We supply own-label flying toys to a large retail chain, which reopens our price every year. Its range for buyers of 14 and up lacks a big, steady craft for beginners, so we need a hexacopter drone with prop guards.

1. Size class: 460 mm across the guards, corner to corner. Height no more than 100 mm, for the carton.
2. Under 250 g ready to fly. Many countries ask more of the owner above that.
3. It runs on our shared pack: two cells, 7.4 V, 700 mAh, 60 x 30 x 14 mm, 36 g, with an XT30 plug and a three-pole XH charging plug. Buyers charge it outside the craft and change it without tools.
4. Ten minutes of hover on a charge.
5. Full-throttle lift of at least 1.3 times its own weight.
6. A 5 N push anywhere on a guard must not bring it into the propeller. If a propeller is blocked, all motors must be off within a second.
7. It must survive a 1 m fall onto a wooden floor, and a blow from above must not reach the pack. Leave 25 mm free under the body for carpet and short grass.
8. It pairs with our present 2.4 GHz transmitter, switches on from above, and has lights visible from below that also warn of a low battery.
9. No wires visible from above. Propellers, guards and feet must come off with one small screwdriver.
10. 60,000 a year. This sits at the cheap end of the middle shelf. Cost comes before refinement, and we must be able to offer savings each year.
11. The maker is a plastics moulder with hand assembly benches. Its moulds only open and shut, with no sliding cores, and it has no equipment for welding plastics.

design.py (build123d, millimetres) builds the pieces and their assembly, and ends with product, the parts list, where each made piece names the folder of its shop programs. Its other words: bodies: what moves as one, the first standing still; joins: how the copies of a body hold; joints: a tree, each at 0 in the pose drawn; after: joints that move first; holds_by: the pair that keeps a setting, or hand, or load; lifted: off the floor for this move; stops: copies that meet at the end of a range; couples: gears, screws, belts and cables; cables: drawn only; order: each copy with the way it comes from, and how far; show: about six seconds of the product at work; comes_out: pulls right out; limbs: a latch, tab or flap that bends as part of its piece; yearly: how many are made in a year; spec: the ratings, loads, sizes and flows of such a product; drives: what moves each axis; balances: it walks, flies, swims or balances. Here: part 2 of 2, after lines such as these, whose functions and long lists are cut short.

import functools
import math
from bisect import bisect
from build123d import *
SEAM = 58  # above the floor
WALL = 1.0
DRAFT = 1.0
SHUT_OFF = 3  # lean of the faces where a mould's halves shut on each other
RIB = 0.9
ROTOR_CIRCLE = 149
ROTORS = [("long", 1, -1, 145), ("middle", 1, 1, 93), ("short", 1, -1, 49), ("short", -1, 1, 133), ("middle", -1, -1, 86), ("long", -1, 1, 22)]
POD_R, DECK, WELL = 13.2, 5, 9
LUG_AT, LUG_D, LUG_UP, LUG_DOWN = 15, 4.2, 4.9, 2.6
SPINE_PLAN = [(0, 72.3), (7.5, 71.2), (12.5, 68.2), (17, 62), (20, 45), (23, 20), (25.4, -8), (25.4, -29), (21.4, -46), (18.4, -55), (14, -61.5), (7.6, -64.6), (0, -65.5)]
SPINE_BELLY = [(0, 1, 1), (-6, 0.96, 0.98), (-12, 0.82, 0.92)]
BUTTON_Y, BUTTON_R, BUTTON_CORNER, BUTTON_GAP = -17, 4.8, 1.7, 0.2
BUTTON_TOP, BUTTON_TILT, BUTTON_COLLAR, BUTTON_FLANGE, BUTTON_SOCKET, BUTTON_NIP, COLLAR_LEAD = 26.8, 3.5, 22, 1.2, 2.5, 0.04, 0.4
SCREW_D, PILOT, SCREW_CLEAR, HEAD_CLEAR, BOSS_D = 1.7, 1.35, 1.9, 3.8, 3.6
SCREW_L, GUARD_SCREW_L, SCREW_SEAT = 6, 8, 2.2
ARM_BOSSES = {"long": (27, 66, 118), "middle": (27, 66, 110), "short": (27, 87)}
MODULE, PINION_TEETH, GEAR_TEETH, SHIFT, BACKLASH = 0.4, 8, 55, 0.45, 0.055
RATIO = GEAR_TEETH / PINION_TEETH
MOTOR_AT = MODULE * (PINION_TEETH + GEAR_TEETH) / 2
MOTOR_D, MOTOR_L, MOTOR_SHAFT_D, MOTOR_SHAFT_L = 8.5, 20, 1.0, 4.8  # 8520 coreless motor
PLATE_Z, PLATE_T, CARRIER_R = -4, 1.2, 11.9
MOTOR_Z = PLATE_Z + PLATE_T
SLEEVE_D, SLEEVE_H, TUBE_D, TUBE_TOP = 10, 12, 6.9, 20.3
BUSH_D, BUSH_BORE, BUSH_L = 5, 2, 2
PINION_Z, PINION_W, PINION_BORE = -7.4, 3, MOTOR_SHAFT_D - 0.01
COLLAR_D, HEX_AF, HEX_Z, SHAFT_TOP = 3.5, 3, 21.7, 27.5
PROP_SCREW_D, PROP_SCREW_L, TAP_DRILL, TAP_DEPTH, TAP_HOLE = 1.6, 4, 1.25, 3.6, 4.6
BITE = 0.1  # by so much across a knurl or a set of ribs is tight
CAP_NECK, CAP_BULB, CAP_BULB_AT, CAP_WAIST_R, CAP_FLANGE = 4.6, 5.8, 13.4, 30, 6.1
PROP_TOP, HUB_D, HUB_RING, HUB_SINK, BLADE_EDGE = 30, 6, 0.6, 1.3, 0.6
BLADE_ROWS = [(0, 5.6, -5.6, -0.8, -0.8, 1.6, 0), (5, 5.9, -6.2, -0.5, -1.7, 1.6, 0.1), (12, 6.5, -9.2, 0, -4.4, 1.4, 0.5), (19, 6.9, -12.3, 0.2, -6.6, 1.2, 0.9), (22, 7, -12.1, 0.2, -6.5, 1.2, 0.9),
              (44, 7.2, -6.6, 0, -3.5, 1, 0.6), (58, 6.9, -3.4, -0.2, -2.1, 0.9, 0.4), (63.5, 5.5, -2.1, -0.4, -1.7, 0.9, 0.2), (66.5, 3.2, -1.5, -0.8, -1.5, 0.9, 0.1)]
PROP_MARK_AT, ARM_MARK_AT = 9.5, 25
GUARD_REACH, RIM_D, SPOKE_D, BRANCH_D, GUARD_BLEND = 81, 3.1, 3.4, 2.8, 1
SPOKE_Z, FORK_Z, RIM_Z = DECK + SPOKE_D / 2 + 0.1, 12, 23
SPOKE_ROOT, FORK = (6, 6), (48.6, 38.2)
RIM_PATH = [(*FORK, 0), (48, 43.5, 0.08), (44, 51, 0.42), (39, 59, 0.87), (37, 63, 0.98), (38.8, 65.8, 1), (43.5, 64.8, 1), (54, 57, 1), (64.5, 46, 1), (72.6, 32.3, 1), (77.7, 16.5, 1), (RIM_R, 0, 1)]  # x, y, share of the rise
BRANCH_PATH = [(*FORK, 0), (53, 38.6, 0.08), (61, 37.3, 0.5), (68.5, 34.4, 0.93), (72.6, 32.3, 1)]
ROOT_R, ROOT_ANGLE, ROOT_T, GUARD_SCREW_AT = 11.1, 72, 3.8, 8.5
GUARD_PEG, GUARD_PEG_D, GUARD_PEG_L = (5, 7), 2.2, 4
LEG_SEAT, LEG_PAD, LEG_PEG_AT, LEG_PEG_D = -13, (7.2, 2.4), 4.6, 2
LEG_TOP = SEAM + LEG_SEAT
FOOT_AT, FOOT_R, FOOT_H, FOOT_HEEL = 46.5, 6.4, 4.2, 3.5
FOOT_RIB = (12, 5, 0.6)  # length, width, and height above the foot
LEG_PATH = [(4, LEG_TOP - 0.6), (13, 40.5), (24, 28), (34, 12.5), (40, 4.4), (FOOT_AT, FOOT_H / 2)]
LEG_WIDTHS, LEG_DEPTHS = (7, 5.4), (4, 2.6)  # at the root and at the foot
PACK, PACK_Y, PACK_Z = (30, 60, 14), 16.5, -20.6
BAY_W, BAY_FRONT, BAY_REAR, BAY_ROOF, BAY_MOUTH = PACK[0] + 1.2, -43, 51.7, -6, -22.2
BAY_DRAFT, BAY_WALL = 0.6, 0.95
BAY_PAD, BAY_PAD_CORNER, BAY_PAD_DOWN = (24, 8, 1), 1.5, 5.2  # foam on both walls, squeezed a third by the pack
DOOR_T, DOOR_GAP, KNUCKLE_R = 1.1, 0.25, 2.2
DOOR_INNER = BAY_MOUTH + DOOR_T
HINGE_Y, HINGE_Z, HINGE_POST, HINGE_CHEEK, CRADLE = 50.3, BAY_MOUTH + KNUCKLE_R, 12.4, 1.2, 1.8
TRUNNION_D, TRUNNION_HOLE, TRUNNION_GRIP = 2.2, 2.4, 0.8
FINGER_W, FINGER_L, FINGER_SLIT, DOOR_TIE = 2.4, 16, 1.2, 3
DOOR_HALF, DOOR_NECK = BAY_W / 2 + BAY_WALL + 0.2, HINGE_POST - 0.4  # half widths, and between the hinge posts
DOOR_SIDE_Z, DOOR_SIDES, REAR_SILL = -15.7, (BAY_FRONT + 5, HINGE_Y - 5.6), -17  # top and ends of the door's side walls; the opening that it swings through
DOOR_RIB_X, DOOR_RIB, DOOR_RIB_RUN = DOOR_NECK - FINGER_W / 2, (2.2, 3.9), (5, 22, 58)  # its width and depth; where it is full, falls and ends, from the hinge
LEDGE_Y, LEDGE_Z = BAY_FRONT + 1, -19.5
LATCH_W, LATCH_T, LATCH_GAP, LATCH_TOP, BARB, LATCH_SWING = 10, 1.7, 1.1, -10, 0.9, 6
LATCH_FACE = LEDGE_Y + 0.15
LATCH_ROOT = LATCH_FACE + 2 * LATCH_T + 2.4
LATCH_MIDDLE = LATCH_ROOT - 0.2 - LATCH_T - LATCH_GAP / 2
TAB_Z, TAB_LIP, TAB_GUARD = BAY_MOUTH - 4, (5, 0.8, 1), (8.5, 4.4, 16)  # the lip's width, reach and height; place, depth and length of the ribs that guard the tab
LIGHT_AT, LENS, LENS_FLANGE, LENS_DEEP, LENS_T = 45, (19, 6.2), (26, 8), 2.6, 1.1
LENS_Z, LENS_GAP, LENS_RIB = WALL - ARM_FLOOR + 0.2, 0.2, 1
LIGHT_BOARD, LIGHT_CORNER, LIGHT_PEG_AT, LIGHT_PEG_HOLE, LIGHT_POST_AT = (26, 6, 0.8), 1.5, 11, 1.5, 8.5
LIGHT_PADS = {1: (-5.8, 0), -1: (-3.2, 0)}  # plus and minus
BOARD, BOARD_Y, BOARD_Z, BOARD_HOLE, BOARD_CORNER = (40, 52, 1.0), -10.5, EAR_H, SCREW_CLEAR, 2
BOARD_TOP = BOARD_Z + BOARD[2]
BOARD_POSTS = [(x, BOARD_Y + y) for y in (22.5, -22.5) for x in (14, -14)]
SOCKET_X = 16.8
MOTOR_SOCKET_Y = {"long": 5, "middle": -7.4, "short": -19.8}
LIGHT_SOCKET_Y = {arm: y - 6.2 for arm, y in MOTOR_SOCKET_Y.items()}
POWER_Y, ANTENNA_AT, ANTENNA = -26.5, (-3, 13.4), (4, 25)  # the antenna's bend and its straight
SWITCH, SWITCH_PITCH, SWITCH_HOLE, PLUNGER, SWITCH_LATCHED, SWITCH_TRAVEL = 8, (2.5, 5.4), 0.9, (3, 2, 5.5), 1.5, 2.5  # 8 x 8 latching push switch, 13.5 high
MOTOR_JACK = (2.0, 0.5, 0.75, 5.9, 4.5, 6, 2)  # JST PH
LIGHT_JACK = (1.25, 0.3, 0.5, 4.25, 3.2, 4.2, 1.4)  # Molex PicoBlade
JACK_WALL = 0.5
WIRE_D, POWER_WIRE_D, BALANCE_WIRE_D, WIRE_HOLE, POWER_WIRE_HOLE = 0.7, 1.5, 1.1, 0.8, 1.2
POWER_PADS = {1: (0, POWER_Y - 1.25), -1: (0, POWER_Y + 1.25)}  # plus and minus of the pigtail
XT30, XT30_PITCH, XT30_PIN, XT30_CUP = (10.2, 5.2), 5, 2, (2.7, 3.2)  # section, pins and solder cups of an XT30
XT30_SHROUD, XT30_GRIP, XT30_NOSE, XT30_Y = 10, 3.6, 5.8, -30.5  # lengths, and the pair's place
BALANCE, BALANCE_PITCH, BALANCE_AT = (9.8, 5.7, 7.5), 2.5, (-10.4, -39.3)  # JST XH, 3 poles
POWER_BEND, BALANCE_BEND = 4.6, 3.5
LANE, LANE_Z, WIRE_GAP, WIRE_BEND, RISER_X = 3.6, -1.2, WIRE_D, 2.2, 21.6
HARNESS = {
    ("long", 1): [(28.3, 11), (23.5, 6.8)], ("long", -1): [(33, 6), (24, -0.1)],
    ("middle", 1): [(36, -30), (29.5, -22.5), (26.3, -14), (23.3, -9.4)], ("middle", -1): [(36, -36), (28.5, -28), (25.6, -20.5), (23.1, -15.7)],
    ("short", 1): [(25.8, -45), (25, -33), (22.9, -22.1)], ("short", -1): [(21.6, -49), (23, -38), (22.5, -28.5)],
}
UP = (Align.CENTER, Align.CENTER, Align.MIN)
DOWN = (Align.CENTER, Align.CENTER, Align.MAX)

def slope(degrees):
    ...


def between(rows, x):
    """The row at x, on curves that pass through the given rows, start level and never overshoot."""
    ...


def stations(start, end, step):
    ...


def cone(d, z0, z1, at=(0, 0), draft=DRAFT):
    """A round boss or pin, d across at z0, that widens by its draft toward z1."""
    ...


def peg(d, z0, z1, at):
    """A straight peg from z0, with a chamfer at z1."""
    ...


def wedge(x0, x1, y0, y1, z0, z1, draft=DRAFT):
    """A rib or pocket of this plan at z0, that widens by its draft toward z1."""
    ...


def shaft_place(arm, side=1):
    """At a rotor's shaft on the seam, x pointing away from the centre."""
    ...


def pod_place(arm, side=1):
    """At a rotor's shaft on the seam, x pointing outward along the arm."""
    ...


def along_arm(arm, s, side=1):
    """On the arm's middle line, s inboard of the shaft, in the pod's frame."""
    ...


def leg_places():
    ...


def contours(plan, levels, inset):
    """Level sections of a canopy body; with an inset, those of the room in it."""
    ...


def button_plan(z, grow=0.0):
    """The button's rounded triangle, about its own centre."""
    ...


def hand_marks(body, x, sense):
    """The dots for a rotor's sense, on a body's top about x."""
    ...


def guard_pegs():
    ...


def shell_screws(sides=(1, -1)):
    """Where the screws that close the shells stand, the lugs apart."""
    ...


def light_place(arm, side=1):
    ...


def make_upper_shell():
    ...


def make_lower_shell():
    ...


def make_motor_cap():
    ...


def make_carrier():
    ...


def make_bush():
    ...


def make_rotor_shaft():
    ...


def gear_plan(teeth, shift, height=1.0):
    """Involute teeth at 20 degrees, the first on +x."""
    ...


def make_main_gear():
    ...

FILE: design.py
def make_pinion():
    with BuildPart() as pinion:
        extrude(gear_plan(PINION_TEETH, SHIFT, 0.8), PINION_W, dir=(0, 0, 1))
        Hole(PINION_BORE / 2)
        with Locations((0, 0, PINION_W)):
            Cone(0.3, MOTOR_SHAFT_D / 2 + 0.1, 0.4, align=DOWN, mode=Mode.SUBTRACT)
    return pinion.part


def make_motor():
    with BuildPart() as can:
        Cylinder(MOTOR_D / 2, MOTOR_L, align=UP)
        chamfer(can.edges().filter_by(GeomType.CIRCLE), 0.3)
        Cylinder(MOTOR_SHAFT_D / 2 + 0.02, MOTOR_L - 2, align=UP, mode=Mode.SUBTRACT)
    return can.part


def make_motor_shaft():
    with BuildPart() as shaft:
        with Locations((0, 0, -MOTOR_SHAFT_L)):
            Cylinder(MOTOR_SHAFT_D / 2, MOTOR_SHAFT_L + MOTOR_L - 2.1, align=UP)
        # straight knurl for the pinion
        with BuildSketch(Plane.XY.offset(0.4 - MOTOR_SHAFT_L)):
            with PolarLocations((PINION_BORE + BITE) / 2 - 0.1, 8):
                RegularPolygon(0.1, 3)
        extrude(amount=PINION_W - 0.6)
    return shaft.part


def blade_row(r, sense):
    """Leading and trailing edge, thickness and camber at a radius; the second blade lies at negative radii."""
    lead, trail, high, low, thick, camber = between(BLADE_ROWS, abs(r))
    way = sense * math.copysign(1, r)
    edges = sorted([Vector(r, way * lead, high), Vector(r, way * trail, low)], key=lambda p: p.Y)
    return *edges, thick, camber


def blade_radii():
    tip = BLADE_ROWS[-1][0]
    half = [tip * (t + 0.1 * math.sin(math.pi * t) ** 2 * (2 * t - 0.6)) for t in stations(0, 1, 1 / 16)]
    return [-r for r in half[:0:-1]] + half


def propeller(sense, marked):
    """A two-blade propeller with the top of its hub at z = 0.6, and on both blades the dots for the sense "marked"."""
    faces, rise = [], Vector(0, 0, 1)
    for r in blade_radii():
        a, b, thick, camber = blade_row(r, sense)
        back, belly = (Edge.make_bezier(a + rise * way * BLADE_EDGE / 2, (a + b) / 2 + rise * (2 * camber + way * (thick - BLADE_EDGE / 2)), b + rise * way * BLADE_EDGE / 2) for way in (1, -1))
        faces.append(Face(Wire([back, Edge.make_line(back @ 1, belly @ 1), belly.reversed(), Edge.make_line(belly @ 0, back @ 0)])))
    with BuildPart() as prop:
        loft(faces)
        # hub, with a sunk screw above and a hexagon socket below
        add([cone(HUB_D, HEX_Z - PROP_TOP + 0.1, -0.9), cone(HUB_D - 0.2, HUB_RING, -0.9)])
        with Locations((0, 0, 1)):
            CounterBoreHole(PROP_SCREW_D / 2 + 0.1, HEAD_CLEAR / 2, HUB_SINK + 1)
        with BuildSketch(Plane.XY.offset(HEX_Z - PROP_TOP)):
            RegularPolygon(HEX_AF / 2 + 0.09, 6, major_radius=False)
        extrude(amount=SHAFT_TOP - HEX_Z, taper=0.6, mode=Mode.SUBTRACT)
        with Locations((0, 0, HEX_Z - PROP_TOP)):
            Cone(2, 1.3, 0.7, align=UP, mode=Mode.SUBTRACT)
        marks = hand_marks(prop.part, PROP_MARK_AT, marked)
        add([*marks, *(mark.rotate(Axis.Z, 180) for mark in marks)])
    return prop.part


def make_anticlockwise_propeller():
    return propeller(1, 1)


def make_clockwise_propeller():
    with BuildPart() as prop:
        mirror(propeller(1, -1), about=Plane.XZ)
    return prop.part


# ---------------------------------------------------------------- guard, leg, button, door and lens


def guard_paths():
    """Centre lines of the rim with its returned ends, and of the two branches from the forks."""
    lift = lambda path, way: [Vector(x, way * y, FORK_Z + share * (RIM_Z - FORK_Z)) for x, y, share in path]
    rim = Edge.make_spline(lift(RIM_PATH, 1) + lift(RIM_PATH, -1)[-2::-1], [(0.1, 1, 0), (-0.1, 1, 0)], scale=False)
    return [rim, *(Edge.make_spline(lift(BRANCH_PATH, way), [(1, way * 0.2, 0), (0.9, way * -0.5, 0)], scale=False) for way in (1, -1))]


def spoke_ends(way):
    return [Vector(x, way * y, z) for (x, y), z in ((SPOKE_ROOT, SPOKE_Z), (FORK, FORK_Z))]


def make_guard():
    with BuildPart() as guard:
        # root: a sector on the pod's deck that lies round the cap, with two pegs and a screw
        with BuildSketch(Plane.XY.offset(DECK)):
            Circle(ROOT_R)
            Polygon((0, 0), *((2 * ROOT_R * math.cos(a), 2 * ROOT_R * math.sin(a)) for a in map(math.radians, (-ROOT_ANGLE, 0, ROOT_ANGLE))), align=None, mode=Mode.INTERSECT)
            Circle(CAP_NECK + 0.9, mode=Mode.SUBTRACT)
            with Locations((GUARD_SCREW_AT, 0)):
                Circle(SCREW_CLEAR / 2, mode=Mode.SUBTRACT)
        extrude(amount=ROOT_T, taper=DRAFT)
        add([cone(GUARD_PEG_D - 0.06, DECK - GUARD_PEG_L, DECK, at, 0.5) for at in guard_pegs()])
        # spokes, round at both ends
        for way in (1, -1):
            a, b = spoke_ends(way)
            with BuildSketch(Plane(a, x_dir=b - a, z_dir=(b - a).cross(Vector(0, 0, 1)))):
                SlotCenterPoint(((b - a).length / 2, 0), (0, 0), SPOKE_D)
                split(bisect_by=Plane.XZ)
            revolve(axis=Axis(a, b - a))
        # rim and branches
        for path, d in zip(guard_paths(), (RIM_D, BRANCH_D, BRANCH_D)):
            with BuildSketch(Plane(path @ 0, x_dir=(0, 0, -1), z_dir=path % 0)):
                Circle(d / 2)
            sweep(path=path)
        # blends where the rods meet
        fillet([edge for edge in guard.edges() if edge.geom_type != GeomType.CIRCLE and edge.length < 5 * RIM_D and edge.center().X > FORK[0] - SPOKE_D], GUARD_BLEND)
    return guard.part


def leg_path():
    return Edge.make_spline([(x, 0, z) for x, z in LEG_PATH], [(1, 0, -0.2), (1, 0, 0)], scale=False)


def make_leg():
    """About its screw, standing on z = 0."""
    path, sections = leg_path(), []
    for t in stations(0, 1, 1 / 16):
        width, depth = (root + t * (foot - root) for root, foot in (LEG_WIDTHS, LEG_DEPTHS))
        with BuildSketch(Plane(path @ t, x_dir=(0, 1, 0), z_dir=path % t)) as section:
            Ellipse(width / 2, depth / 2)
        sections.append(section.sketch)
    with BuildPart() as leg:
        loft(sections)
        split(bisect_by=Plane.XY.offset(LEG_TOP), keep=Keep.BOTTOM)
        # pad with its peg and screw hole
        with BuildSketch(Plane.XY.offset(LEG_TOP)):
            with Locations((LEG_PEG_AT / 2, 0)):
                SlotCenterToCenter(LEG_PEG_AT, LEG_PAD[0])
            Circle(SCREW_CLEAR / 2, mode=Mode.SUBTRACT)
        extrude(amount=-LEG_PAD[1])
        add(cone(LEG_PEG_D - 0.06, LEG_TOP + 1.6, LEG_TOP, (LEG_PEG_AT, 0)))
        # foot: a round pad with a straight heel; cored from below
        with BuildPart():
            with BuildSketch(Plane.XZ):
                with Locations((FOOT_AT, FOOT_H / 2)):
                    RectangleRounded(2 * FOOT_R, FOOT_H, FOOT_H / 2 - 0.1)
                split(bisect_by=Plane.YZ.offset(FOOT_AT))
            revolve(axis=Axis((FOOT_AT, 0, 0), (0, 0, 1)))
            split(bisect_by=Plane.YZ.offset(FOOT_AT - FOOT_HEEL))
        # the strut runs out as a rounded rib on the foot
        length, width, proud = FOOT_RIB
        middle = Vector(FOOT_AT - FOOT_HEEL / 2, 0, FOOT_H + proud - width / 2)
        with BuildPart():
            with BuildSketch(Plane(middle)):
                Ellipse(length / 2, width / 2)
                split(bisect_by=Plane.XZ)
            revolve(axis=Axis(middle, (1, 0, 0)))
            split(bisect_by=Plane.XY.offset(FOOT_H - proud))
        add(cone(4.6, FOOT_H / 2, -1, (FOOT_AT + 0.6, 0), 5), mode=Mode.SUBTRACT)
    return leg.part


def make_button():
    """About its centre, with a flange that the canopy traps."""
    foot, tip = BUTTON_COLLAR - BUTTON_FLANGE, BOARD_TOP + SWITCH + PLUNGER[2]
    with BuildPart() as button:
        extrude(button_plan(BUTTON_COLLAR), 6, dir=(0, 0, 1), taper=0.6)
        split(bisect_by=Plane((0, 0, BUTTON_TOP), z_dir=(0, -slope(BUTTON_TILT), 1)), keep=Keep.BOTTOM)
        chamfer(button.faces().sort_by(Axis.Z)[-1].edges(), 0.3)
        extrude(button_plan(foot, 1.1), BUTTON_FLANGE, dir=(0, 0, 1))
        # hollow, with two ties between wall and stem
        extrude(button_plan(foot, -1.1), BUTTON_TOP - 1.4 - foot, dir=(0, 0, 1), taper=1, mode=Mode.SUBTRACT)
        add([cone(2.6, foot, BUTTON_TOP - 1, (way * 2.6, -1.7)) for way in (1, -1)])
        # stem, whose socket is pressed on the switch's plunger
        x, y, mouth = (PLUNGER[0] - BUTTON_NIP) / 2, (PLUNGER[1] - BUTTON_NIP) / 2, tip - BUTTON_SOCKET
        add(wedge(-x - WALL, x + WALL, -y - WALL, y + WALL, mouth, BUTTON_TOP - 1, 0.6))
        add([wedge(-x, x, -y, y, tip, mouth, 0), wedge(-x, x, -y, y, mouth + 0.3, mouth, 35), cone(1.6, BUTTON_TOP - 1.4, tip, draft=0.6)], mode=Mode.SUBTRACT)
    return button.part


def door_rib(x, width, outline):
    """A rib on the door's outside: (y, depth) along its edge."""
    with BuildPart() as rib:
        with BuildSketch(Plane.YZ):
            Polygon(*[(y, BAY_MOUTH - depth) for y, depth in outline], align=None)
        extrude(amount=DOOR_HALF, both=True)
        add(wedge(x - width / 2, x + width / 2, BAY_FRONT, BAY_REAR, BAY_MOUTH - max(depth for _, depth in outline), BAY_MOUTH), mode=Mode.INTERSECT)
    return rib.part


def lip_way(z):
    """The room over the tab's lip, which widens up to z and passes between the barbs."""
    return wedge(-TAB_LIP[0] / 2, TAB_LIP[0] / 2, BAY_FRONT - 2, LATCH_FACE + 0.5, TAB_Z, z, SHUT_OFF)


def door_latch():
    """A U-shaped spring; its free leg has a barb at each side, and ends in a tab whose lip a fingertip hooks under."""
    back, fore = (LATCH_MIDDLE + way * (LATCH_GAP / 2 + LATCH_T) for way in (1, -1))
    face, catch, ramp, (lip_w, lip, lip_h) = LATCH_FACE, LEDGE_Z + 0.15, LEDGE_Z + 2.6, TAB_LIP
    with BuildPart() as latch:
        with BuildSketch(Plane.YZ):
            with BuildLine():
                Polyline((back, LATCH_TOP), (LATCH_ROOT + 0.1, DOOR_INNER), (LATCH_ROOT + 0.1, BAY_MOUTH), (LATCH_ROOT + 0.1 - LATCH_T, BAY_MOUTH), (back - LATCH_T, LATCH_TOP))
                ThreePointArc((back - LATCH_T, LATCH_TOP), (LATCH_MIDDLE, LATCH_TOP + LATCH_GAP / 2), (fore + LATCH_T, LATCH_TOP))
                Polyline((fore + LATCH_T, LATCH_TOP), (face + LATCH_T + 0.15, LEDGE_Z), (face + LATCH_T + 0.05, TAB_Z), (face + 0.1, TAB_Z), (face, catch), (face + 0.25, ramp), (fore, LATCH_TOP))
                ThreePointArc((fore, LATCH_TOP), (LATCH_MIDDLE, LATCH_TOP + LATCH_GAP / 2 + LATCH_T), (back, LATCH_TOP))
            make_face()
        extrude(amount=LATCH_W, both=True)
        for way in (1, -1):
            with BuildSketch(Plane.YZ.offset(way * (lip_w / 2 + (catch - TAB_Z) * slope(SHUT_OFF) + 0.1))):
                Polygon((face, catch), (face + 0.25, ramp), (face - BARB, catch + 0.45), (face - BARB, catch), align=None)
            extrude(amount=way * LATCH_W / 2)
        with BuildPart():
            with BuildSketch(Plane.YZ):
                Polygon((face - lip, TAB_Z), (face + 0.5, TAB_Z), (face + 0.5, catch), (face, catch), (face - 0.07, TAB_Z + lip_h), (face - lip, TAB_Z + lip_h), align=None)
            extrude(amount=LATCH_W / 2, both=True)
            add(lip_way(ramp), mode=Mode.INTERSECT)
        add(wedge(-LATCH_W / 2 + 0.15, LATCH_W / 2 - 0.15, BAY_FRONT - 1, 0, LATCH_TOP + 3, TAB_Z, 0.6), mode=Mode.INTERSECT)
    return latch.part


def make_door():
    half, front, finger, tip = BAY_W / 2 - 0.1, BAY_FRONT + 0.1, DOOR_NECK - FINGER_W, HINGE_POST + HINGE_CHEEK + TRUNNION_GRIP
    root, (guard_x, guard_depth, guard_l) = HINGE_Y - FINGER_L, TAB_GUARD
    with BuildPart() as door:
        with BuildSketch(Plane.XY.offset(BAY_MOUTH)) as panel:
            Polygon((0, LATCH_ROOT), (LATCH_W / 2 + 1, LATCH_ROOT), (LATCH_W / 2 + 1, front), (half, front), (half, DOOR_SIDES[0]), (DOOR_HALF, DOOR_SIDES[0]), (DOOR_HALF, DOOR_SIDES[1]),
                    (DOOR_NECK + FINGER_SLIT, DOOR_SIDES[1]), (DOOR_NECK + FINGER_SLIT, root), (DOOR_NECK, root), (DOOR_NECK, HINGE_Y), (finger, HINGE_Y), (finger, root),
                    (finger - FINGER_SLIT, root), (finger - FINGER_SLIT, HINGE_Y - 1), (0, HINGE_Y - 1), align=None)
            fillet([corner for corner in panel.vertices() if math.isclose(corner.Y, root)], FINGER_SLIT / 2 - 0.05)
            mirror(about=Plane.YZ)
            # cooling slots
            with GridLocations(1, 7, 1, 7):
                SlotOverall(14, 2.2, mode=Mode.SUBTRACT)
        extrude(amount=DOOR_T)
        # side walls, and rails that carry the pack
        with BuildSketch(Plane.XY.offset(DOOR_INNER)):
            with Locations((0, sum(DOOR_SIDES) / 2)), GridLocations(2 * DOOR_HALF - DOOR_T, 1, 2, 1):
                Rectangle(DOOR_T, DOOR_SIDES[1] - DOOR_SIDES[0])
        extrude(amount=DOOR_SIDE_Z - DOOR_INNER, taper=BAY_DRAFT)
        add([wedge(x - RIB / 2, x + RIB / 2, PACK_Y - PACK[1] / 2 + 3, root - 1, PACK_Z, DOOR_INNER, 0) for x in (10, -10)])
        for way in (1, -1):
            # a rib that stiffens the finger and meets the belly when the door is swung right back, and one that guards the tab
            add(door_rib(way * DOOR_RIB_X, DOOR_RIB[0], [(HINGE_Y - y, depth) for y, depth in zip((0, *DOOR_RIB_RUN), (0, DOOR_RIB[1], DOOR_RIB[1], 0))][::-1]))
            add(door_rib(way * guard_x, WALL, [(front, 0), (front + 0.3, guard_depth), (LATCH_ROOT - 2, guard_depth), (front + guard_l, 0)]))
        # a cross rib ties the fingers' ribs at their root
        add(wedge(-DOOR_RIB_X, DOOR_RIB_X, root - 2 * WALL, root - WALL, BAY_MOUTH - DOOR_TIE, BAY_MOUTH))
        # knuckles, and trunnions with a ramp that springs the fingers in
        with BuildPart():
            with BuildSketch(Plane.YZ.offset(finger)):
                with Locations((HINGE_Y, HINGE_Z)):
                    Circle(KNUCKLE_R)
                    Rectangle(KNUCKLE_R, KNUCKLE_R, align=(Align.MAX, Align.MAX))
            extrude(amount=FINGER_W)
            with BuildSketch(Plane.YZ.offset(DOOR_NECK)):
                with Locations((HINGE_Y, HINGE_Z)):
                    Circle(TRUNNION_D / 2)
            extrude(amount=tip - DOOR_NECK)
            split(bisect_by=Plane((tip, 0, HINGE_Z), z_dir=(TRUNNION_D / 2, 0, TRUNNION_GRIP + 0.2)), keep=Keep.BOTTOM)
            mirror(about=Plane.YZ)
        add(door_latch())
    return door.part


def make_bay_pad():
    with BuildPart() as pad:
        with BuildSketch():
            RectangleRounded(*BAY_PAD[:2], BAY_PAD_CORNER)
        extrude(amount=BAY_PAD[2])
    return pad.part


def lens_hollow():
    with BuildPart() as hollow:
        with BuildSketch(Plane.XY.offset(LENS_T)):
            SlotOverall(LENS[0] - 2 * LENS_T, LENS[1] - 2 * LENS_T)
        extrude(amount=-LENS_DEEP, taper=5)
    return hollow.part


def make_lens():
    with BuildPart() as lens:
        with BuildSketch():
            SlotOverall(*LENS)
        extrude(amount=-LENS_DEEP, taper=3)
        fillet(lens.faces().sort_by(Axis.Z)[0].edges(), 1.2)
        with BuildSketch():
            SlotOverall(*LENS_FLANGE)
        extrude(amount=LENS_T)
        add(lens_hollow(), mode=Mode.SUBTRACT)
        # six ribs that nip in the arm's window, and two pegs that the light board is pressed on, all with a lead-in
        x, y = (size / 2 + LENS_GAP + BITE / 2 - LENS_RIB / 2 for size in LENS)
        add([peg(LENS_RIB, 0, -1.5, at) for at in [(x, 0), (-x, 0), *((a * LENS[0] / 4, b * y) for a in (1, -1) for b in (1, -1))]])
        add([peg(LIGHT_PEG_HOLE + BITE, LENS_T, LENS_T + 2 * LIGHT_BOARD[2], (way * LIGHT_PEG_AT, 0)) for way in (1, -1)])
    return lens.part


# ---------------------------------------------------------------- boards and bought parts


# Sockets along the flight board's edges, in the rotors' order. Every one has plus on pin 2, which lies toward its own +x.
MOTOR_JACKS = [Pos(side * SOCKET_X, MOTOR_SOCKET_Y[arm], BOARD_TOP) * Rot(0, 0, side * 90) for arm, side, *_ in ROTORS]
LIGHT_JACKS = [Pos(side * SOCKET_X, LIGHT_SOCKET_Y[arm], BOARD_TOP) * Rot(0, 0, 90) for arm, side, *_ in ROTORS]
SWITCH_PINS = [(x * SWITCH_PITCH[0], y * SWITCH_PITCH[1] / 2) for y in (1, -1) for x in (-1, 0, 1)]


def jack_pins(place, jack):
    return [(place * Pos(way * jack[0] / 2, 0)).position for way in (-1, 1)]


def make_flight_board():
    jacks = [*((place, MOTOR_JACK) for place in MOTOR_JACKS), *((place, LIGHT_JACK) for place in LIGHT_JACKS)]
    holes = [(pin.X, pin.Y, jack[2]) for place, jack in jacks for pin in jack_pins(place, jack)] + [(*at, POWER_WIRE_HOLE) for at in POWER_PADS.values()]
    holes += [(x, y, BOARD_HOLE) for x, y in BOARD_POSTS] + [(x, BUTTON_Y + y, SWITCH_HOLE) for x, y in SWITCH_PINS] + [(*ANTENNA_AT, WIRE_HOLE)]
    with BuildPart() as board:
        with BuildSketch():
            with Locations((0, BOARD_Y)):
                RectangleRounded(*BOARD[:2], BOARD_CORNER)
            for x, y, d in holes:
                with Locations((x, y)):
                    Circle(d / 2, mode=Mode.SUBTRACT)
        extrude(amount=BOARD[2])
    return board.part


def make_light_board():
    with BuildPart() as board:
        with BuildSketch():
            RectangleRounded(*LIGHT_BOARD[:2], LIGHT_CORNER)
            with GridLocations(2 * LIGHT_PEG_AT, 1, 2, 1):
                Circle(LIGHT_PEG_HOLE / 2, mode=Mode.SUBTRACT)
            with Locations(*LIGHT_PADS.values()):
                Circle(WIRE_HOLE / 2, mode=Mode.SUBTRACT)
        extrude(amount=LIGHT_BOARD[2])
    return board.part


def make_socket(jack):
    """A shrouded two-pin header standing on its board, with a slot that keys the plug."""
    pitch, pin, _, length, width, height, _ = jack
    with BuildPart() as socket:
        Box(length, width, height, align=UP)
        with Locations((0, 0, 1.2)):
            Box(length - 2 * JACK_WALL, width - 2 * JACK_WALL, height, align=UP, mode=Mode.SUBTRACT)
        with Locations((0, width / 2, height / 2)):
            Box(pitch * 0.8, width / 2, height, align=UP, mode=Mode.SUBTRACT)
        with Locations(*[(way * pitch / 2, 0, -BOARD[2] - 1.2) for way in (1, -1)]):
            Cylinder(pin / 2, height + 1.2, align=UP)
    return socket.part


def make_plug(jack):
    pitch, pin, _, length, width, height, proud = jack
    with BuildPart() as plug:
        with Locations((0, 0, 1.2)):
            Box(length - 2 * JACK_WALL, width - 2 * JACK_WALL, height - 1.2, align=UP)
        chamfer(plug.faces().sort_by(Axis.Z)[0].edges(), 0.3)
        with Locations((0, 0, height)):
            Box(length - 0.1, width - JACK_WALL, proud, align=UP)
        with Locations((0, width / 4, height / 2 + 0.2)):
            Box(pitch * 0.8 - 0.2, width / 2, height / 2, align=UP)
        with GridLocations(pitch, 1, 2, 1):
            Cylinder(pin / 2, height - 0.5, align=UP, mode=Mode.SUBTRACT)
    return plug.part


def xt30_section(inset=0.0):
    """Two cut corners key the pair."""
    with BuildSketch() as section:
        Rectangle(XT30[0] - 2 * inset, XT30[1] - 2 * inset)
        chamfer(section.vertices().group_by(Axis.X)[0], 1.4 - inset / 2)
    return section.sketch


def make_battery_socket():
    """The pigtail's XT30, with two pins in a shroud whose mouth is at z = 0."""
    with BuildPart() as socket:
        extrude(xt30_section(), -XT30_SHROUD)
        extrude(xt30_section(JACK_WALL), -XT30_NOSE - 0.2, mode=Mode.SUBTRACT)
        for x in (XT30_PITCH / 2, -XT30_PITCH / 2):
            add([peg(XT30_PIN, -XT30_NOSE - 0.2, -1, (x, 0)), cone(XT30_CUP[0], -XT30_SHROUD, -XT30_SHROUD - XT30_CUP[1], (x, 0), 0)])
    return socket.part


def make_battery_plug():
    """The pack's XT30, with two sunk contacts in its nose."""
    with BuildPart() as plug:
        extrude(xt30_section(), XT30_GRIP)
        extrude(xt30_section(JACK_WALL), -XT30_NOSE)
        with Locations((0, 0, XT30_GRIP)), GridLocations(XT30_PITCH, 1, 2, 1):
            Cylinder(XT30_CUP[0] / 2, XT30_CUP[1], align=UP)
        with GridLocations(XT30_PITCH, 1, 2, 1):
            Cylinder(XT30_PIN / 2, XT30_NOSE, align=DOWN, mode=Mode.SUBTRACT)
    return plug.part


def make_balance_plug():
    """The pack's charging plug, mouth down, with two key ribs and a flange."""
    length, width, height = BALANCE
    with BuildPart() as plug:
        Box(length - 1.6, width - 1.6, height, align=UP)
        with Locations((0, 0, height)):
            Box(length, width, 0.8, align=DOWN)
        with Locations((0, width / 2 - 0.8, 1)), GridLocations(2 * BALANCE_PITCH, 1, 2, 1):
            Box(0.8, 1.2, height - 1, align=UP)
        with GridLocations(BALANCE_PITCH, 1, 3, 1):
            Box(0.9, 0.9, height - 2, align=UP, mode=Mode.SUBTRACT)
    return plug.part


def make_switch():
    with BuildPart() as switch:
        Box(SWITCH, SWITCH, SWITCH, align=UP)
        with Locations((0, 0, SWITCH / 2 - SWITCH_TRAVEL)):
            Box(PLUNGER[0] + 0.06, PLUNGER[1] + 0.06, SWITCH, align=UP, mode=Mode.SUBTRACT)
        with Locations(*SWITCH_PINS):
            Cylinder(0.3, BOARD[2] + 1.5, align=DOWN)
    return switch.part


def make_plunger():
    with BuildPart() as plunger:
        with Locations((0, 0, SWITCH / 2)):
            Box(*PLUNGER[:2], SWITCH / 2 + PLUNGER[2], align=UP)
    return plunger.part


def make_antenna():
    """A quarter-wave wire, 31 long above the board, bent toward the tail."""
    bend, straight = ANTENNA
    with BuildPart() as antenna:
        with BuildLine(Plane.YZ):
            Line((0, -BOARD[2] - 0.5), (0, 0))
            RadiusArc((0, 0), (bend, bend), bend)
            Line((bend, bend), (bend + straight, bend))
        with BuildSketch(Plane.XY.offset(-BOARD[2] - 0.5)):
            Circle(WIRE_D / 2)
        sweep()
    return antenna.part


def make_battery():
    with BuildPart() as pack:
        Box(*PACK, align=UP)
        fillet(pack.edges().filter_by(Axis.Y), 2)
    return pack.part


def make_screw(d, length, head, tip, point):
    """A pan head screw with a cross recess."""
    with BuildPart() as screw:
        with BuildSketch(Plane.XZ):
            with BuildLine():
                Polyline((1.05, head), (0, head), (0, -length), (tip / 2, -length), (d / 2, point - length), (d / 2, 0), (1.6, 0), (1.6, head * 0.5))
                SagittaArc((1.6, head * 0.5), (1.05, head), -0.12)
            make_face()
        revolve(axis=Axis.Z)
        with Locations((0, 0, head)), PolarLocations(0, 2, 0, 180):
            Box(1.8, 0.4, 0.8, align=DOWN, mode=Mode.SUBTRACT)
    return screw.part


# ---------------------------------------------------------------- places in the product

AT_SEAM = Pos(0, 0, SEAM)
PODS = [AT_SEAM * pod_place(arm, side) for arm, side, *_ in ROTORS]
GUARDS = [AT_SEAM * shaft_place(arm, side) for arm, side, *_ in ROTORS]
BLADES = [Pos(pod.position) * Rot(0, 0, angle) for pod, (*_, angle) in zip(PODS, ROTORS)]
MOTORS = [pod * Pos(-MOTOR_AT, 0, MOTOR_Z) for pod in PODS]
LENSES = [AT_SEAM * light_place(arm, side) * Pos(0, 0, LENS_Z) for arm, side, *_ in ROTORS]
MOTOR_SOCKETS = [AT_SEAM * place for place in MOTOR_JACKS]
LIGHT_SOCKETS = [AT_SEAM * place for place in LIGHT_JACKS]
XT30_PLACE = Location(Plane(((XT30_SHROUD - XT30_GRIP) / 2, XT30_Y, DOOR_INNER + XT30[1] / 2), x_dir=(0, 1, 0), z_dir=(1, 0, 0)))
SWITCH_PLACE = AT_SEAM * Pos(0, BUTTON_Y, BOARD_TOP)
FLIPPED = Rot(180, 0, 0)
BAY_PADS = [AT_SEAM * Pos(0, PACK_Y, BAY_ROOF) * Rot(0, 0, turn) * Pos(0, BAY_W / 2) * Rot(BAY_DRAFT, 0, 0) * Pos(0, 0, -BAY_PAD_DOWN) * Rot(90, 0, 0) for turn in (-90, 90)]
SHELL_SCREWS = [AT_SEAM * Pos(x, y, -SCREW_SEAT) * FLIPPED for x, y in shell_screws()] + [pod * Pos(LUG_AT, 0, -LUG_DOWN) * FLIPPED for pod in PODS]


# ---------------------------------------------------------------- wiring


def cable(d, colour, way, side=1, start="frame"):
    """A wire through (point, direction) pairs; where no direction is given it runs from the point before to the next."""
    through = []
    for k, (point, direction) in enumerate(way):
        direction = ((point - way[k - 1][0]).normalized() + (way[k + 1][0] - point).normalized() if direction is None else Vector(direction)).normalized()
        through.append(["frame" if k else start, [round(v, 2) for v in (side * point.X, point.Y, SEAM + point.Z)], [round(v, 3) for v in (side * direction.X, direction.Y, direction.Z)]])
    return {"d": d, "finish": f"{colour} plastic", "through": through}

def arm_run(arm, lane, pole, start, socket_y, jack):
    """From a place in the arm, past its bosses, up beside the board and over into the plug."""
    spots = sorted(s for s in (LIGHT_AT, LIGHT_AT + LIGHT_PEG_AT, *ARM_BOSSES[arm]) if s >= start)
    way = [step for s in spots for step in in_frame(pod_place(arm) * along_arm(arm, s), [((0, lane * LANE + pole * WIRE_GAP / 2, LANE_Z), (-1, 0, 0))])]
    *points, last = [Vector(x, y, LANE_Z) for x, y in HARNESS[arm, lane]]
    for point, after in zip(points, [*points[1:], last]):
        way.append((point + (after - point).normalized().cross(Vector(0, 0, pole * WIRE_GAP / 2)), None))
    y, top, arch = socket_y + pole * jack[0] / 2, BOARD_TOP + jack[5] + jack[6], (RISER_X - SOCKET_X) / 2
    way.append((last + Vector(0, y - socket_y), (RISER_X - last.X, socket_y - last.Y, 0)))
    return way + [(Vector(RISER_X, y, LANE_Z + WIRE_BEND), (0, 0, 1)), (Vector(RISER_X, y, top), (0, 0, 1)), (Vector(SOCKET_X + arch, y, top + arch), (-1, 0, 0)), (Vector(SOCKET_X, y, top), (0, 0, -1))]


def in_frame(place, way):
    return [((place * Pos(*point)).position, Vector(direction).rotate(Axis.Z, place.orientation.Z)) for point, direction in way]


def motor_lead(arm, pole):
    """From the motor's back, over and down inside the cap, and along the arm."""
    y, top, arch = pole * WIRE_GAP / 2, MOTOR_Z + MOTOR_L, 2.25
    down = -MOTOR_AT - MOTOR_D / 2 - WIRE_D - 0.1
    way = [((down + 2 * arch, y, top), (0, 0, 1)), ((down + arch, y, top + arch), (-1, 0, 0)), ((down, y, top), (0, 0, -1)), ((down, y, LANE_Z + 2.4), (0, 0, -1)), ((down - 2.1, y + 1.2, LANE_Z), (-0.87, 0.5, 0))]
    return in_frame(pod_place(arm), way) + arm_run(arm, 1, pole, 0, MOTOR_SOCKET_Y[arm], MOTOR_JACK)


def light_lead(arm, pole):
    x, heading = LIGHT_PADS[pole][0], Vector(-0.72, -0.7)
    way = [((x, 0, LENS_Z + LENS_T + LIGHT_BOARD[2]), (0, 0, 1)), (Vector(x, 0, LANE_Z) + heading * WIRE_BEND, heading)]
    return in_frame(light_place(arm), way) + arm_run(arm, -1, pole, LIGHT_AT + LIGHT_PEG_AT + (pole > 0), LIGHT_SOCKET_Y[arm], LIGHT_JACK)


def xt30_cup(pole, way):
    """The end of a solder cup on the pigtail's (-1) or the pack's (1) half."""
    return (XT30_PLACE * Pos(-pole * XT30_PITCH / 2, 0, way * (XT30_CUP[1] + (XT30_GRIP if way > 0 else XT30_SHROUD)))).position


def pigtail(pole):
    """From the board through the comb on the bay's roof, and down in a slack S; drawn out, its plug hangs 25 below the bay's mouth."""
    pad, cup, r = Vector(*POWER_PADS[pole], BOARD_Z), xt30_cup(pole, -1), POWER_BEND
    return [(pad, (0, 0, -1)), (pad + (r, 0, -r), (1, 0, 0)), (pad + (2 * r, 0, -2 * r), (0, 0, -1)), (pad + (r, 0, -3 * r), (-1, 0, 0)),
            (cup + (0, 0, 2 * r), (-1, 0, 0)), (cup + (-r, 0, r), (0, 0, -1)), (cup, (1, 0, 0))]


def battery_lead(pole):
    """From the pack's front, in a slack S across the bay, into its plug; plus lies over minus."""
    cup, r, lift = xt30_cup(pole, 1), POWER_BEND, (pole > 0) * (POWER_WIRE_D + 0.3)
    turn = xt30_cup(-1, 1) + (0, 2 * r, lift)
    start = Vector(-4 + lift, PACK_Y - PACK[1] / 2, turn.Z)
    way = [(start, (0, -1, 0)), (Vector(start.X + start.Y - turn.Y, turn.Y, turn.Z), (1, 0, 0)), (turn, (1, 0, 0)), (turn + (r, -r, 0), (0, -1, 0))]
    return way + [(cup + (r, r, 0.6), (0, -1, -0.25))] * (pole > 0) + [(cup, (-1, 0, 0))]


def balance_lead(k):
    """From the top of the pack's front, under the bay's roof, and down into cavity k (-1, 0 or 1) of the balance plug."""
    end, z = Vector(BALANCE_AT[0] + k * BALANCE_PITCH, BALANCE_AT[1], DOOR_INNER + BALANCE[2]), PACK_Z + PACK[2] - 1
    start = Vector(BALANCE_AT[0] + 1 + k * BALANCE_WIRE_D, PACK_Y - PACK[1] / 2, z)
    return [(start, (0, -1, 0)), (Vector(end.X, end.Y + BALANCE_BEND, z), (0, -1, 0)), (Vector(end.X, end.Y, z - BALANCE_BEND), (0, 0, -1)), (end, (0, 0, -1))]


def copies(piece, numbers=range(1, 7)):
    return [f"{piece}-{n}" for n in numbers]


def propeller_copy(k):
    sense = ROTORS[k - 1][2]
    return f"{'Anticlockwise' if sense > 0 else 'Clockwise'} propeller-{sum(rotor[2] == sense for rotor in ROTORS[:k])}"


def door_opens():
    """The door swings back until its ribs meet the edge of the belly at the tail."""
    belly = contours(SPINE_PLAN, SPINE_BELLY, 0)[-1].edge()
    edge = min((belly @ t for t in stations(0, 0.1, 0.0005)), key=lambda point: abs(point.X - DOOR_RIB_X + DOOR_RIB[0] / 2))
    along, up = edge.Y - HINGE_Y, edge.Z - HINGE_Z
    return 180 + math.degrees(math.atan2(up, along) - math.asin((KNUCKLE_R + DOOR_RIB[1]) / math.hypot(along, up)))


if __name__ == "__main__":
    cap, carrier, bush, shaft, gear, pinion = make_motor_cap(), make_carrier(), make_bush(), make_rotor_shaft(), make_main_gear(), make_pinion()
    motor, motor_shaft, guard, leg, lens, light_board = make_motor(), make_motor_shaft(), make_guard(), make_leg(), make_lens(), make_light_board()
    propellers = {1: make_anticlockwise_propeller(), -1: make_clockwise_propeller()}
    screw, guard_screw = (make_screw(SCREW_D, length, 1.4, 0.3, 1.36) for length in (SCREW_L, GUARD_SCREW_L))
    propeller_screw = make_screw(PROP_SCREW_D, PROP_SCREW_L, 1.3, 1.2, 0.2)
    bay_pad = make_bay_pad()
    motor_socket, motor_plug, light_socket, light_plug = make_socket(MOTOR_JACK), make_plug(MOTOR_JACK), make_socket(LIGHT_JACK), make_plug(LIGHT_JACK)
    assembly = Compound(children=[
        AT_SEAM * make_lower_shell(),  # Lower shell-1
        AT_SEAM * make_upper_shell(),  # Upper shell-1
        *[pod * cap for pod in PODS],  # Motor cap
        *[pod * carrier for pod in PODS],  # Carrier
        *[pod * Pos(0, 0, z) * bush for z in (PLATE_Z, TUBE_TOP - BUSH_L) for pod in PODS],  # Bush
        *[place * shaft for place in BLADES],  # Rotor shaft
        *[pod * gear for pod in PODS],  # Main gear
        *[place * Pos(0, 0, PINION_Z - MOTOR_Z) * pinion for place in MOTORS],  # Pinion
        *[place * motor for place in MOTORS],  # Motor
        *[place * motor_shaft for place in MOTORS],  # Motor shaft
        *[place * Pos(0, 0, PROP_TOP) * propellers[1] for place, rotor in zip(BLADES, ROTORS) if rotor[2] > 0],  # Anticlockwise propeller
        *[place * Pos(0, 0, PROP_TOP) * propellers[-1] for place, rotor in zip(BLADES, ROTORS) if rotor[2] < 0],  # Clockwise propeller
        *[place * Pos(0, 0, PROP_TOP - HUB_SINK) * propeller_screw for place in BLADES],  # Propeller screw
        *[place * guard for place in GUARDS],  # Guard
        *[place * Pos(GUARD_SCREW_AT, 0, DECK + ROOT_T) * guard_screw for place in GUARDS],  # Guard screw
        *[place * leg for place in leg_places()],  # Leg
        *[place * Pos(0, 0, LEG_TOP - LEG_PAD[1]) * FLIPPED * screw for place in leg_places()],  # Leg screw
        *[place * screw for place in SHELL_SCREWS],  # Shell screw
        *[place * lens for place in LENSES],  # Lens
        *[place * Pos(0, 0, LENS_T + LIGHT_BOARD[2]) * FLIPPED * light_board for place in LENSES],  # Light board
        AT_SEAM * Pos(0, 0, BOARD_Z) * make_flight_board(),  # Flight board-1
        *[AT_SEAM * Pos(x, y, BOARD_TOP) * screw for x, y in BOARD_POSTS],  # Board screw
        *[place * motor_socket for place in MOTOR_SOCKETS],  # Motor socket
        *[place * motor_plug for place in MOTOR_SOCKETS],  # Motor plug
        *[place * light_socket for place in LIGHT_SOCKETS],  # Light socket
        *[place * light_plug for place in LIGHT_SOCKETS],  # Light plug
        AT_SEAM * XT30_PLACE * make_battery_socket(),  # Battery socket-1
        AT_SEAM * XT30_PLACE * make_battery_plug(),  # Battery plug-1
        AT_SEAM * Pos(*BALANCE_AT, DOOR_INNER) * make_balance_plug(),  # Balance plug-1
        AT_SEAM * Pos(*ANTENNA_AT, BOARD_TOP) * make_antenna(),  # Antenna-1
        SWITCH_PLACE * make_switch(),  # Power switch-1
        SWITCH_PLACE * make_plunger(),  # Switch plunger-1
        AT_SEAM * Pos(0, BUTTON_Y) * make_button(),  # Power button-1
        *[place * bay_pad for place in BAY_PADS],  # Bay pad
        AT_SEAM * Pos(0, PACK_Y, PACK_Z) * make_battery(),  # Battery-1
        AT_SEAM * make_door(),  # Battery door-1
    ])

SIX = range(1, 7)
ABOVE, BELOW = [0, 0, 1], [0, 0, -1]
WHITE, NATURAL = "#f4f1e6 plastic", "#ece6d2 plastic"
TAPPING = {"bought": f"TAPPING {SCREW_D}x{SCREW_L}"}
MOTOR = "coreless DC motor 8520, 7.4 V 9 W, 1 mm shaft with a knurled end"
PUSH_SWITCH = "latching push switch 8 x 8, two poles, 30 V 0.1 A"

product = {
    "name": "Toy hexacopter with propeller guards",
    "yearly": 60000,
    "pieces": {
        "Lower shell": {"folder": "lower_shell", "material": "ABS", "finish": WHITE},
        "Upper shell": {"folder": "upper_shell", "material": "ABS", "finish": WHITE},
        "Motor cap": {"folder": "motor_cap", "material": "ABS", "finish": WHITE},
        "Carrier": {"folder": "carrier", "material": "PA6", "finish": NATURAL},
        "Bush": {"folder": "bush", "material": "sintered bronze", "finish": "bronze"},
        "Rotor shaft": {"folder": "rotor_shaft", "material": "stainless steel 304", "finish": "stainless steel",
                        "threads": [{"male": False, "d": PROP_SCREW_D, "pitch": 0.35, "from": [0, 0, SHAFT_TOP], "to": [0, 0, SHAFT_TOP - TAP_DEPTH]}]},
        "Main gear": {"folder": "main_gear", "material": "acetal (POM)", "finish": "white plastic"},
        "Pinion": {"folder": "pinion", "material": "PA6", "finish": NATURAL},
        "Motor": {"bought": MOTOR, "material": "steel", "finish": "nickel", "grams": 4.9},
        "Motor shaft": {"bought": MOTOR, "material": "steel", "finish": "steel", "grams": 0.14},
        "Anticlockwise propeller": {"folder": "anticlockwise_propeller", "material": "PP", "finish": WHITE},
        "Clockwise propeller": {"folder": "clockwise_propeller", "material": "PP", "finish": WHITE},
        "Propeller screw": {"bought": f"ISO7045 M{PROP_SCREW_D}x{PROP_SCREW_L}", "finish": "blackened steel"},
        "Guard": {"folder": "guard", "material": "PP", "finish": WHITE},
        "Guard screw": {"bought": f"TAPPING {SCREW_D}x{GUARD_SCREW_L}", "finish": "blackened steel"},
        "Leg": {"folder": "leg", "material": "PA6", "finish": WHITE},
        "Leg screw": TAPPING,
        "Shell screw": TAPPING,
        "Lens": {"folder": "lens", "material": "PC", "finish": "clear"},
        "Light board": {"folder": "light_board", "material": "FR4"},
        "Flight board": {"folder": "flight_board", "material": "FR4"},
        "Board screw": TAPPING,
        "Motor socket": {"bought": "JST PH header B2B-PH-K, 2 pins, 2 A", "material": "PA6", "finish": "white plastic", "grams": 0.1},
        "Motor plug": {"bought": "JST PH plug PHR-2, 2 pins, 2 A", "material": "PA6", "finish": "white plastic", "grams": 0.1},
        "Light socket": {"bought": "Molex PicoBlade header 53047, 2 pins, 1 A", "material": "PA6", "finish": NATURAL, "grams": 0.05},
        "Light plug": {"bought": "Molex PicoBlade plug 51021, 2 pins, 1 A", "material": "PA6", "finish": NATURAL, "grams": 0.05},
        "Battery socket": {"bought": "XT30U-M connector, 2 pins, 15 A, keyed", "material": "PA6", "finish": "yellow plastic", "grams": 0.7},
        "Battery plug": {"bought": "XT30U-F connector, 2 pins, 15 A, keyed", "material": "PA6", "finish": "yellow plastic", "grams": 0.9},
        "Balance plug": {"bought": "JST XH plug XHP-3, 3 pins, 3 A", "material": "PA6", "finish": "white plastic", "grams": 0.25},
        "Antenna": {"bought": "wire antenna 2.4 GHz, quarter wave", "material": "copper", "finish": "grey plastic", "grams": 0.06},
        "Power switch": {"bought": PUSH_SWITCH, "material": "PA6", "finish": "black plastic", "grams": 0.6},
        "Switch plunger": {"bought": PUSH_SWITCH, "material": "acetal (POM)", "finish": "blue plastic", "grams": 0.1},
        "Power button": {"folder": "power_button", "material": "ABS", "finish": WHITE},
        "Bay pad": {"folder": "bay_pad", "material": "foam", "finish": "black foam"},
        # The pack is charged outside the craft, cell by cell, through its balance plug; its thermistor is read by its own protection board
        "Battery": {"bought": "lithium polymer battery pack 2S 7.4 V 700 mAh 20C, with balance lead, protection and thermistor", "material": "lithium polymer", "finish": "#2a4fa0 plastic", "grams": 36},
        "Battery door": {"folder": "battery_door", "material": "ABS", "finish": WHITE},
    },
    "bodies": {
        "frame": ["Lower shell-1"],
        **{f"rotor {k}": [f"Rotor shaft-{k}", f"Main gear-{k}", propeller_copy(k), f"Propeller screw-{k}"] for k in SIX},
        **{f"armature {k}": [f"Motor shaft-{k}", f"Pinion-{k}"] for k in SIX},
        "button": ["Power button-1", "Switch plunger-1"],
        "door": ["Battery door-1"],
        "pack": ["Battery-1"],
    },
    "joins": [
        *[[f"Bush-{k + n}", f"Carrier-{k}", "press"] for k in SIX for n in (0, 6)],
        *[[f"{a}-{k}", f"{b}-{k}", "press"] for k in SIX for a, b in (("Main gear", "Rotor shaft"), ("Pinion", "Motor shaft"), ("Motor", "Carrier"), ("Light board", "Lens"))],
        *[[lens, "Lower shell-1", "press"] for lens in copies("Lens")],
        *[[f"Propeller screw-{k}", f"Rotor shaft-{k}", "glue"] for k in SIX],
        *[[socket, "Flight board-1", "solder"] for socket in (*copies("Motor socket"), *copies("Light socket"), "Power switch-1", "Antenna-1")],
        *[[f"{kind} plug-{k}", f"{kind} socket-{k}", "press"] for kind, numbers in (("Motor", SIX), ("Light", SIX), ("Battery", [1])) for k in numbers],
        ["Power button-1", "Switch plunger-1", "press"],
        ["Battery door-1", "Lower shell-1", "snap"],
        *[[pad, "Lower shell-1", "glue"] for pad in copies("Bay pad", (1, 2))],
    ],
    "joints": [
        *[{"name": f"R{k}", "type": "hinge", "on": "frame", "moves": f"rotor {k}", "at": list(pod.position), "axis": ABOVE} for k, pod in zip(SIX, PODS)],
        *[{"name": f"M{k}", "type": "hinge", "on": "frame", "moves": f"armature {k}", "at": list(place.position), "axis": ABOVE} for k, place in zip(SIX, MOTORS)],
        {"name": "power", "type": "slide", "on": "frame", "moves": "button", "at": [0, BUTTON_Y, SEAM + BUTTON_COLLAR], "axis": BELOW, "range": [0, SWITCH_TRAVEL], "holds_by": ["Power switch-1", "Switch plunger-1"]},
        {"name": "door", "type": "hinge", "on": "frame", "moves": "door", "at": [0, HINGE_Y, SEAM + HINGE_Z], "axis": [1, 0, 0], "range": [0, round(door_opens())], "after": {"latch": LATCH_SWING},
         "holds_by": ["Battery door-1", "Lower shell-1"], "lifted": True},
        {"name": "pack", "type": "slide", "on": "frame", "moves": "pack", "at": [0, PACK_Y, SEAM + PACK_Z], "axis": BELOW, "range": [0, round(PACK_Z + PACK[2] - DOOR_SIDE_Z)], "after": {"door": 90}, "comes_out": True,
         "holds_by": ["Bay pad-1", "Battery-1"], "lifted": True},
    ],
    "limbs": [{"name": "latch", "of": "Battery door-1", "box": [[-LATCH_W / 2 - 0.4, BAY_FRONT - 1, TAB_Z - 1], [LATCH_W / 2 + 0.4, LATCH_MIDDLE, LATCH_TOP]],
               "at": [0, LATCH_MIDDLE - (LATCH_GAP + LATCH_T) / 2, SEAM + LATCH_TOP], "axis": [1, 0, 0], "range": [0, LATCH_SWING]}],
    "stops": [
        {"joint": "power", "at": 0, "between": ["Power button-1", "Upper shell-1"]},
        {"joint": "power", "at": SWITCH_TRAVEL, "between": ["Switch plunger-1", "Power switch-1"]},
        {"joint": "door", "at": 0, "between": ["Battery door-1", "Lower shell-1"]},
        {"joint": "door", "at": round(door_opens()), "between": ["Battery door-1", "Lower shell-1"]},
    ],
    "couples": [{"follows": f"M{k}", "drive": f"R{k}", "ratio": -RATIO, "between": [f"Pinion-{k}", f"Main gear-{k}"]} for k in SIX],
    # The motor gives 0.96 mN m an ampere and has 2.7 ohm; the gears pass 88%. Hover: 5,550 rpm and 4 mN m on 0.7 A. Rated: 0.8 A. Peak: 1.15 A.
    # Full throttle: 6,700 rpm, 6.1 mN m and 0.56 N of thrust; the motor then runs at 46,000 rpm on 1.05 A.
    "drives": [{"joint": f"R{k}", "by": [f"Motor-{k}", f"Motor shaft-{k}"], "rated": 0.0046, "peak": 0.0067, "speed": 6700 * 6, "brake": False} for k in SIX],
    "balances": True,
    # Rails:
    #   VBAT, 7.4 V from the pack (14 A) through 20 AWG leads, the keyed XT30 pair (15 A), the pigtail at J1 and fuse F1 (10 A): 3.6 A in hover, 6.4 A at full throttle; feeds motors and lights.
    #   VSW, VBAT behind the power switch SW1, 40 mA: feeds the regulator U4 and the divider that watches the pack.
    #   +3V3 from U4, 40 mA: controller U1, gyro and accelerometer U2, radio U3 with its wire antenna.
    # Motors 1 to 6: MOSFETs Q1 to Q6 (30 V, 17 A) with flyback diodes, shunts R21 to R26, sockets J2 to J7 (2 A), a pair of wires along each arm. All sockets have plus on pin 2.
    #   Unchecked, a motor at rest would take 2.8 A. The controller reads each shunt, holds the motor to 1.4 A by its pulse width, and cuts all six if one draws over 60% of its voltage / 2.7 ohm for half a second.
    # Lights 1 to 6, 14 mA each: MOSFET Q7, sockets J8 to J13, a pair of wires along each arm.
    # Stop: the power button opens SW1; the gates then lie on their 10 k resistors and all motors are cut. There are no brakes, encoders or fans.
    "cables": [
        *[cable(WIRE_D, colour, motor_lead(arm, pole * side), side) for arm, side, sense, _ in ROTORS for pole, colour in zip((1, -1), ("red", "blue") if sense < 0 else ("white", "black"))],
        *[cable(WIRE_D, colour, light_lead(arm, pole), side) for arm, side, *_ in ROTORS for pole, colour in ((1, "yellow"), (-1, "black"))],
        *[cable(POWER_WIRE_D, colour, lead(pole), start=start) for lead, start in ((battery_lead, "pack"), (pigtail, "frame")) for pole, colour in ((1, "red"), (-1, "black"))],
        *[cable(BALANCE_WIRE_D, colour, balance_lead(k), start="pack") for k, colour in ((-1, "black"), (0, "white"), (1, "red"))],
    ],
    "order": [
        {"put": ["Lower shell-1"]},
        *[{"put": [f"Bay pad-{k}"], "path": [[way * 3, 0, 0], [0, 0, -18]]} for k, way in ((1, -1), (2, 1))],
        {"put": copies("Lens"), "from": ABOVE, "travel": 15},
        {"put": copies("Light board"), "from": ABOVE, "travel": 15},
        *[step for k in SIX for step in (
            {"group": f"motor {k}", "steps": [{"put": [f"Motor-{k}", f"Motor shaft-{k}"]}, {"put": [f"Pinion-{k}"], "from": BELOW, "travel": 8}]},
            {"group": f"drive {k}", "steps": [
                {"put": [f"Carrier-{k}"]},
                {"put": [f"Bush-{k}"], "from": BELOW, "travel": 6},
                {"put": [f"Bush-{k + 6}"], "from": ABOVE, "travel": 6},
                {"put": [f"Rotor shaft-{k}"], "from": ABOVE, "travel": 32},
                {"put": [f"Main gear-{k}"], "from": BELOW, "travel": 8},
                {"put": [f"@motor {k}"], "from": ABOVE, "travel": 38}]},
            {"put": [f"@drive {k}"], "from": ABOVE, "travel": 15})],
        {"group": "board", "steps": [
            {"put": ["Flight board-1"]},
            {"put": [*copies("Motor socket"), *copies("Light socket"), "Antenna-1"], "from": ABOVE, "travel": 6},
            {"put": ["Power switch-1", "Switch plunger-1"], "from": ABOVE, "travel": 12},
            {"put": ["Power button-1"], "from": ABOVE, "travel": 8}]},
        {"put": ["@board"], "from": ABOVE, "travel": 20},
        {"put": copies("Board screw", range(1, 5)), "from": ABOVE, "travel": 25},
        {"put": [*copies("Motor plug"), *copies("Light plug")], "from": ABOVE, "travel": 25},
        {"put": copies("Motor cap"), "from": ABOVE, "travel": 28},
        {"put": ["Upper shell-1"], "from": ABOVE, "travel": 35},
        {"put": copies("Shell screw", range(1, len(SHELL_SCREWS) + 1)), "from": BELOW, "travel": 28},
        {"put": copies("Leg", range(1, 5)), "from": BELOW, "travel": 15},
        {"put": copies("Leg screw", range(1, 5)), "from": BELOW, "travel": 15},
        {"put": copies("Guard"), "from": ABOVE, "travel": 28},
        {"put": copies("Guard screw"), "from": ABOVE, "travel": 28},
        {"put": [propeller_copy(k) for k in SIX], "from": ABOVE, "travel": 12},
        {"put": copies("Propeller screw"), "from": ABOVE, "travel": 8},
        {"put": ["Battery-1"], "from": BELOW, "travel": 60},
        {"group": "plugs", "steps": [{"put": ["Battery socket-1"]}, {"put": ["Battery plug-1"], "from": [1, 0, 0], "travel": 8}]},
        {"put": ["@plugs"], "from": BELOW, "travel": 60},
        {"put": ["Balance plug-1"], "from": BELOW, "travel": 60},
        {"put": ["Battery door-1"], "from": BELOW, "travel": 60},
    ],
    "show": [
        {"move": {"power": SWITCH_TRAVEL}, "seconds": 0.4},
        {"move": {"power": SWITCH_LATCHED}, "seconds": 0.2},
        {"light": True, "seconds": 0.4},
        {"move": {f"R{k}": 360 * rotor[2] for k, rotor in zip(SIX, ROTORS)}, "seconds": 1.5},
        {"move": {f"R{k}": 2520 * rotor[2] for k, rotor in zip(SIX, ROTORS)}, "seconds": 3.5, "steady": True},
    ],
    "spec": {"grams": 207, "size": [2 * (ROTOR_CIRCLE + GUARD_REACH), None, None], "volts": 7.4, "watts": 27, "run_hours": 0.17},
}
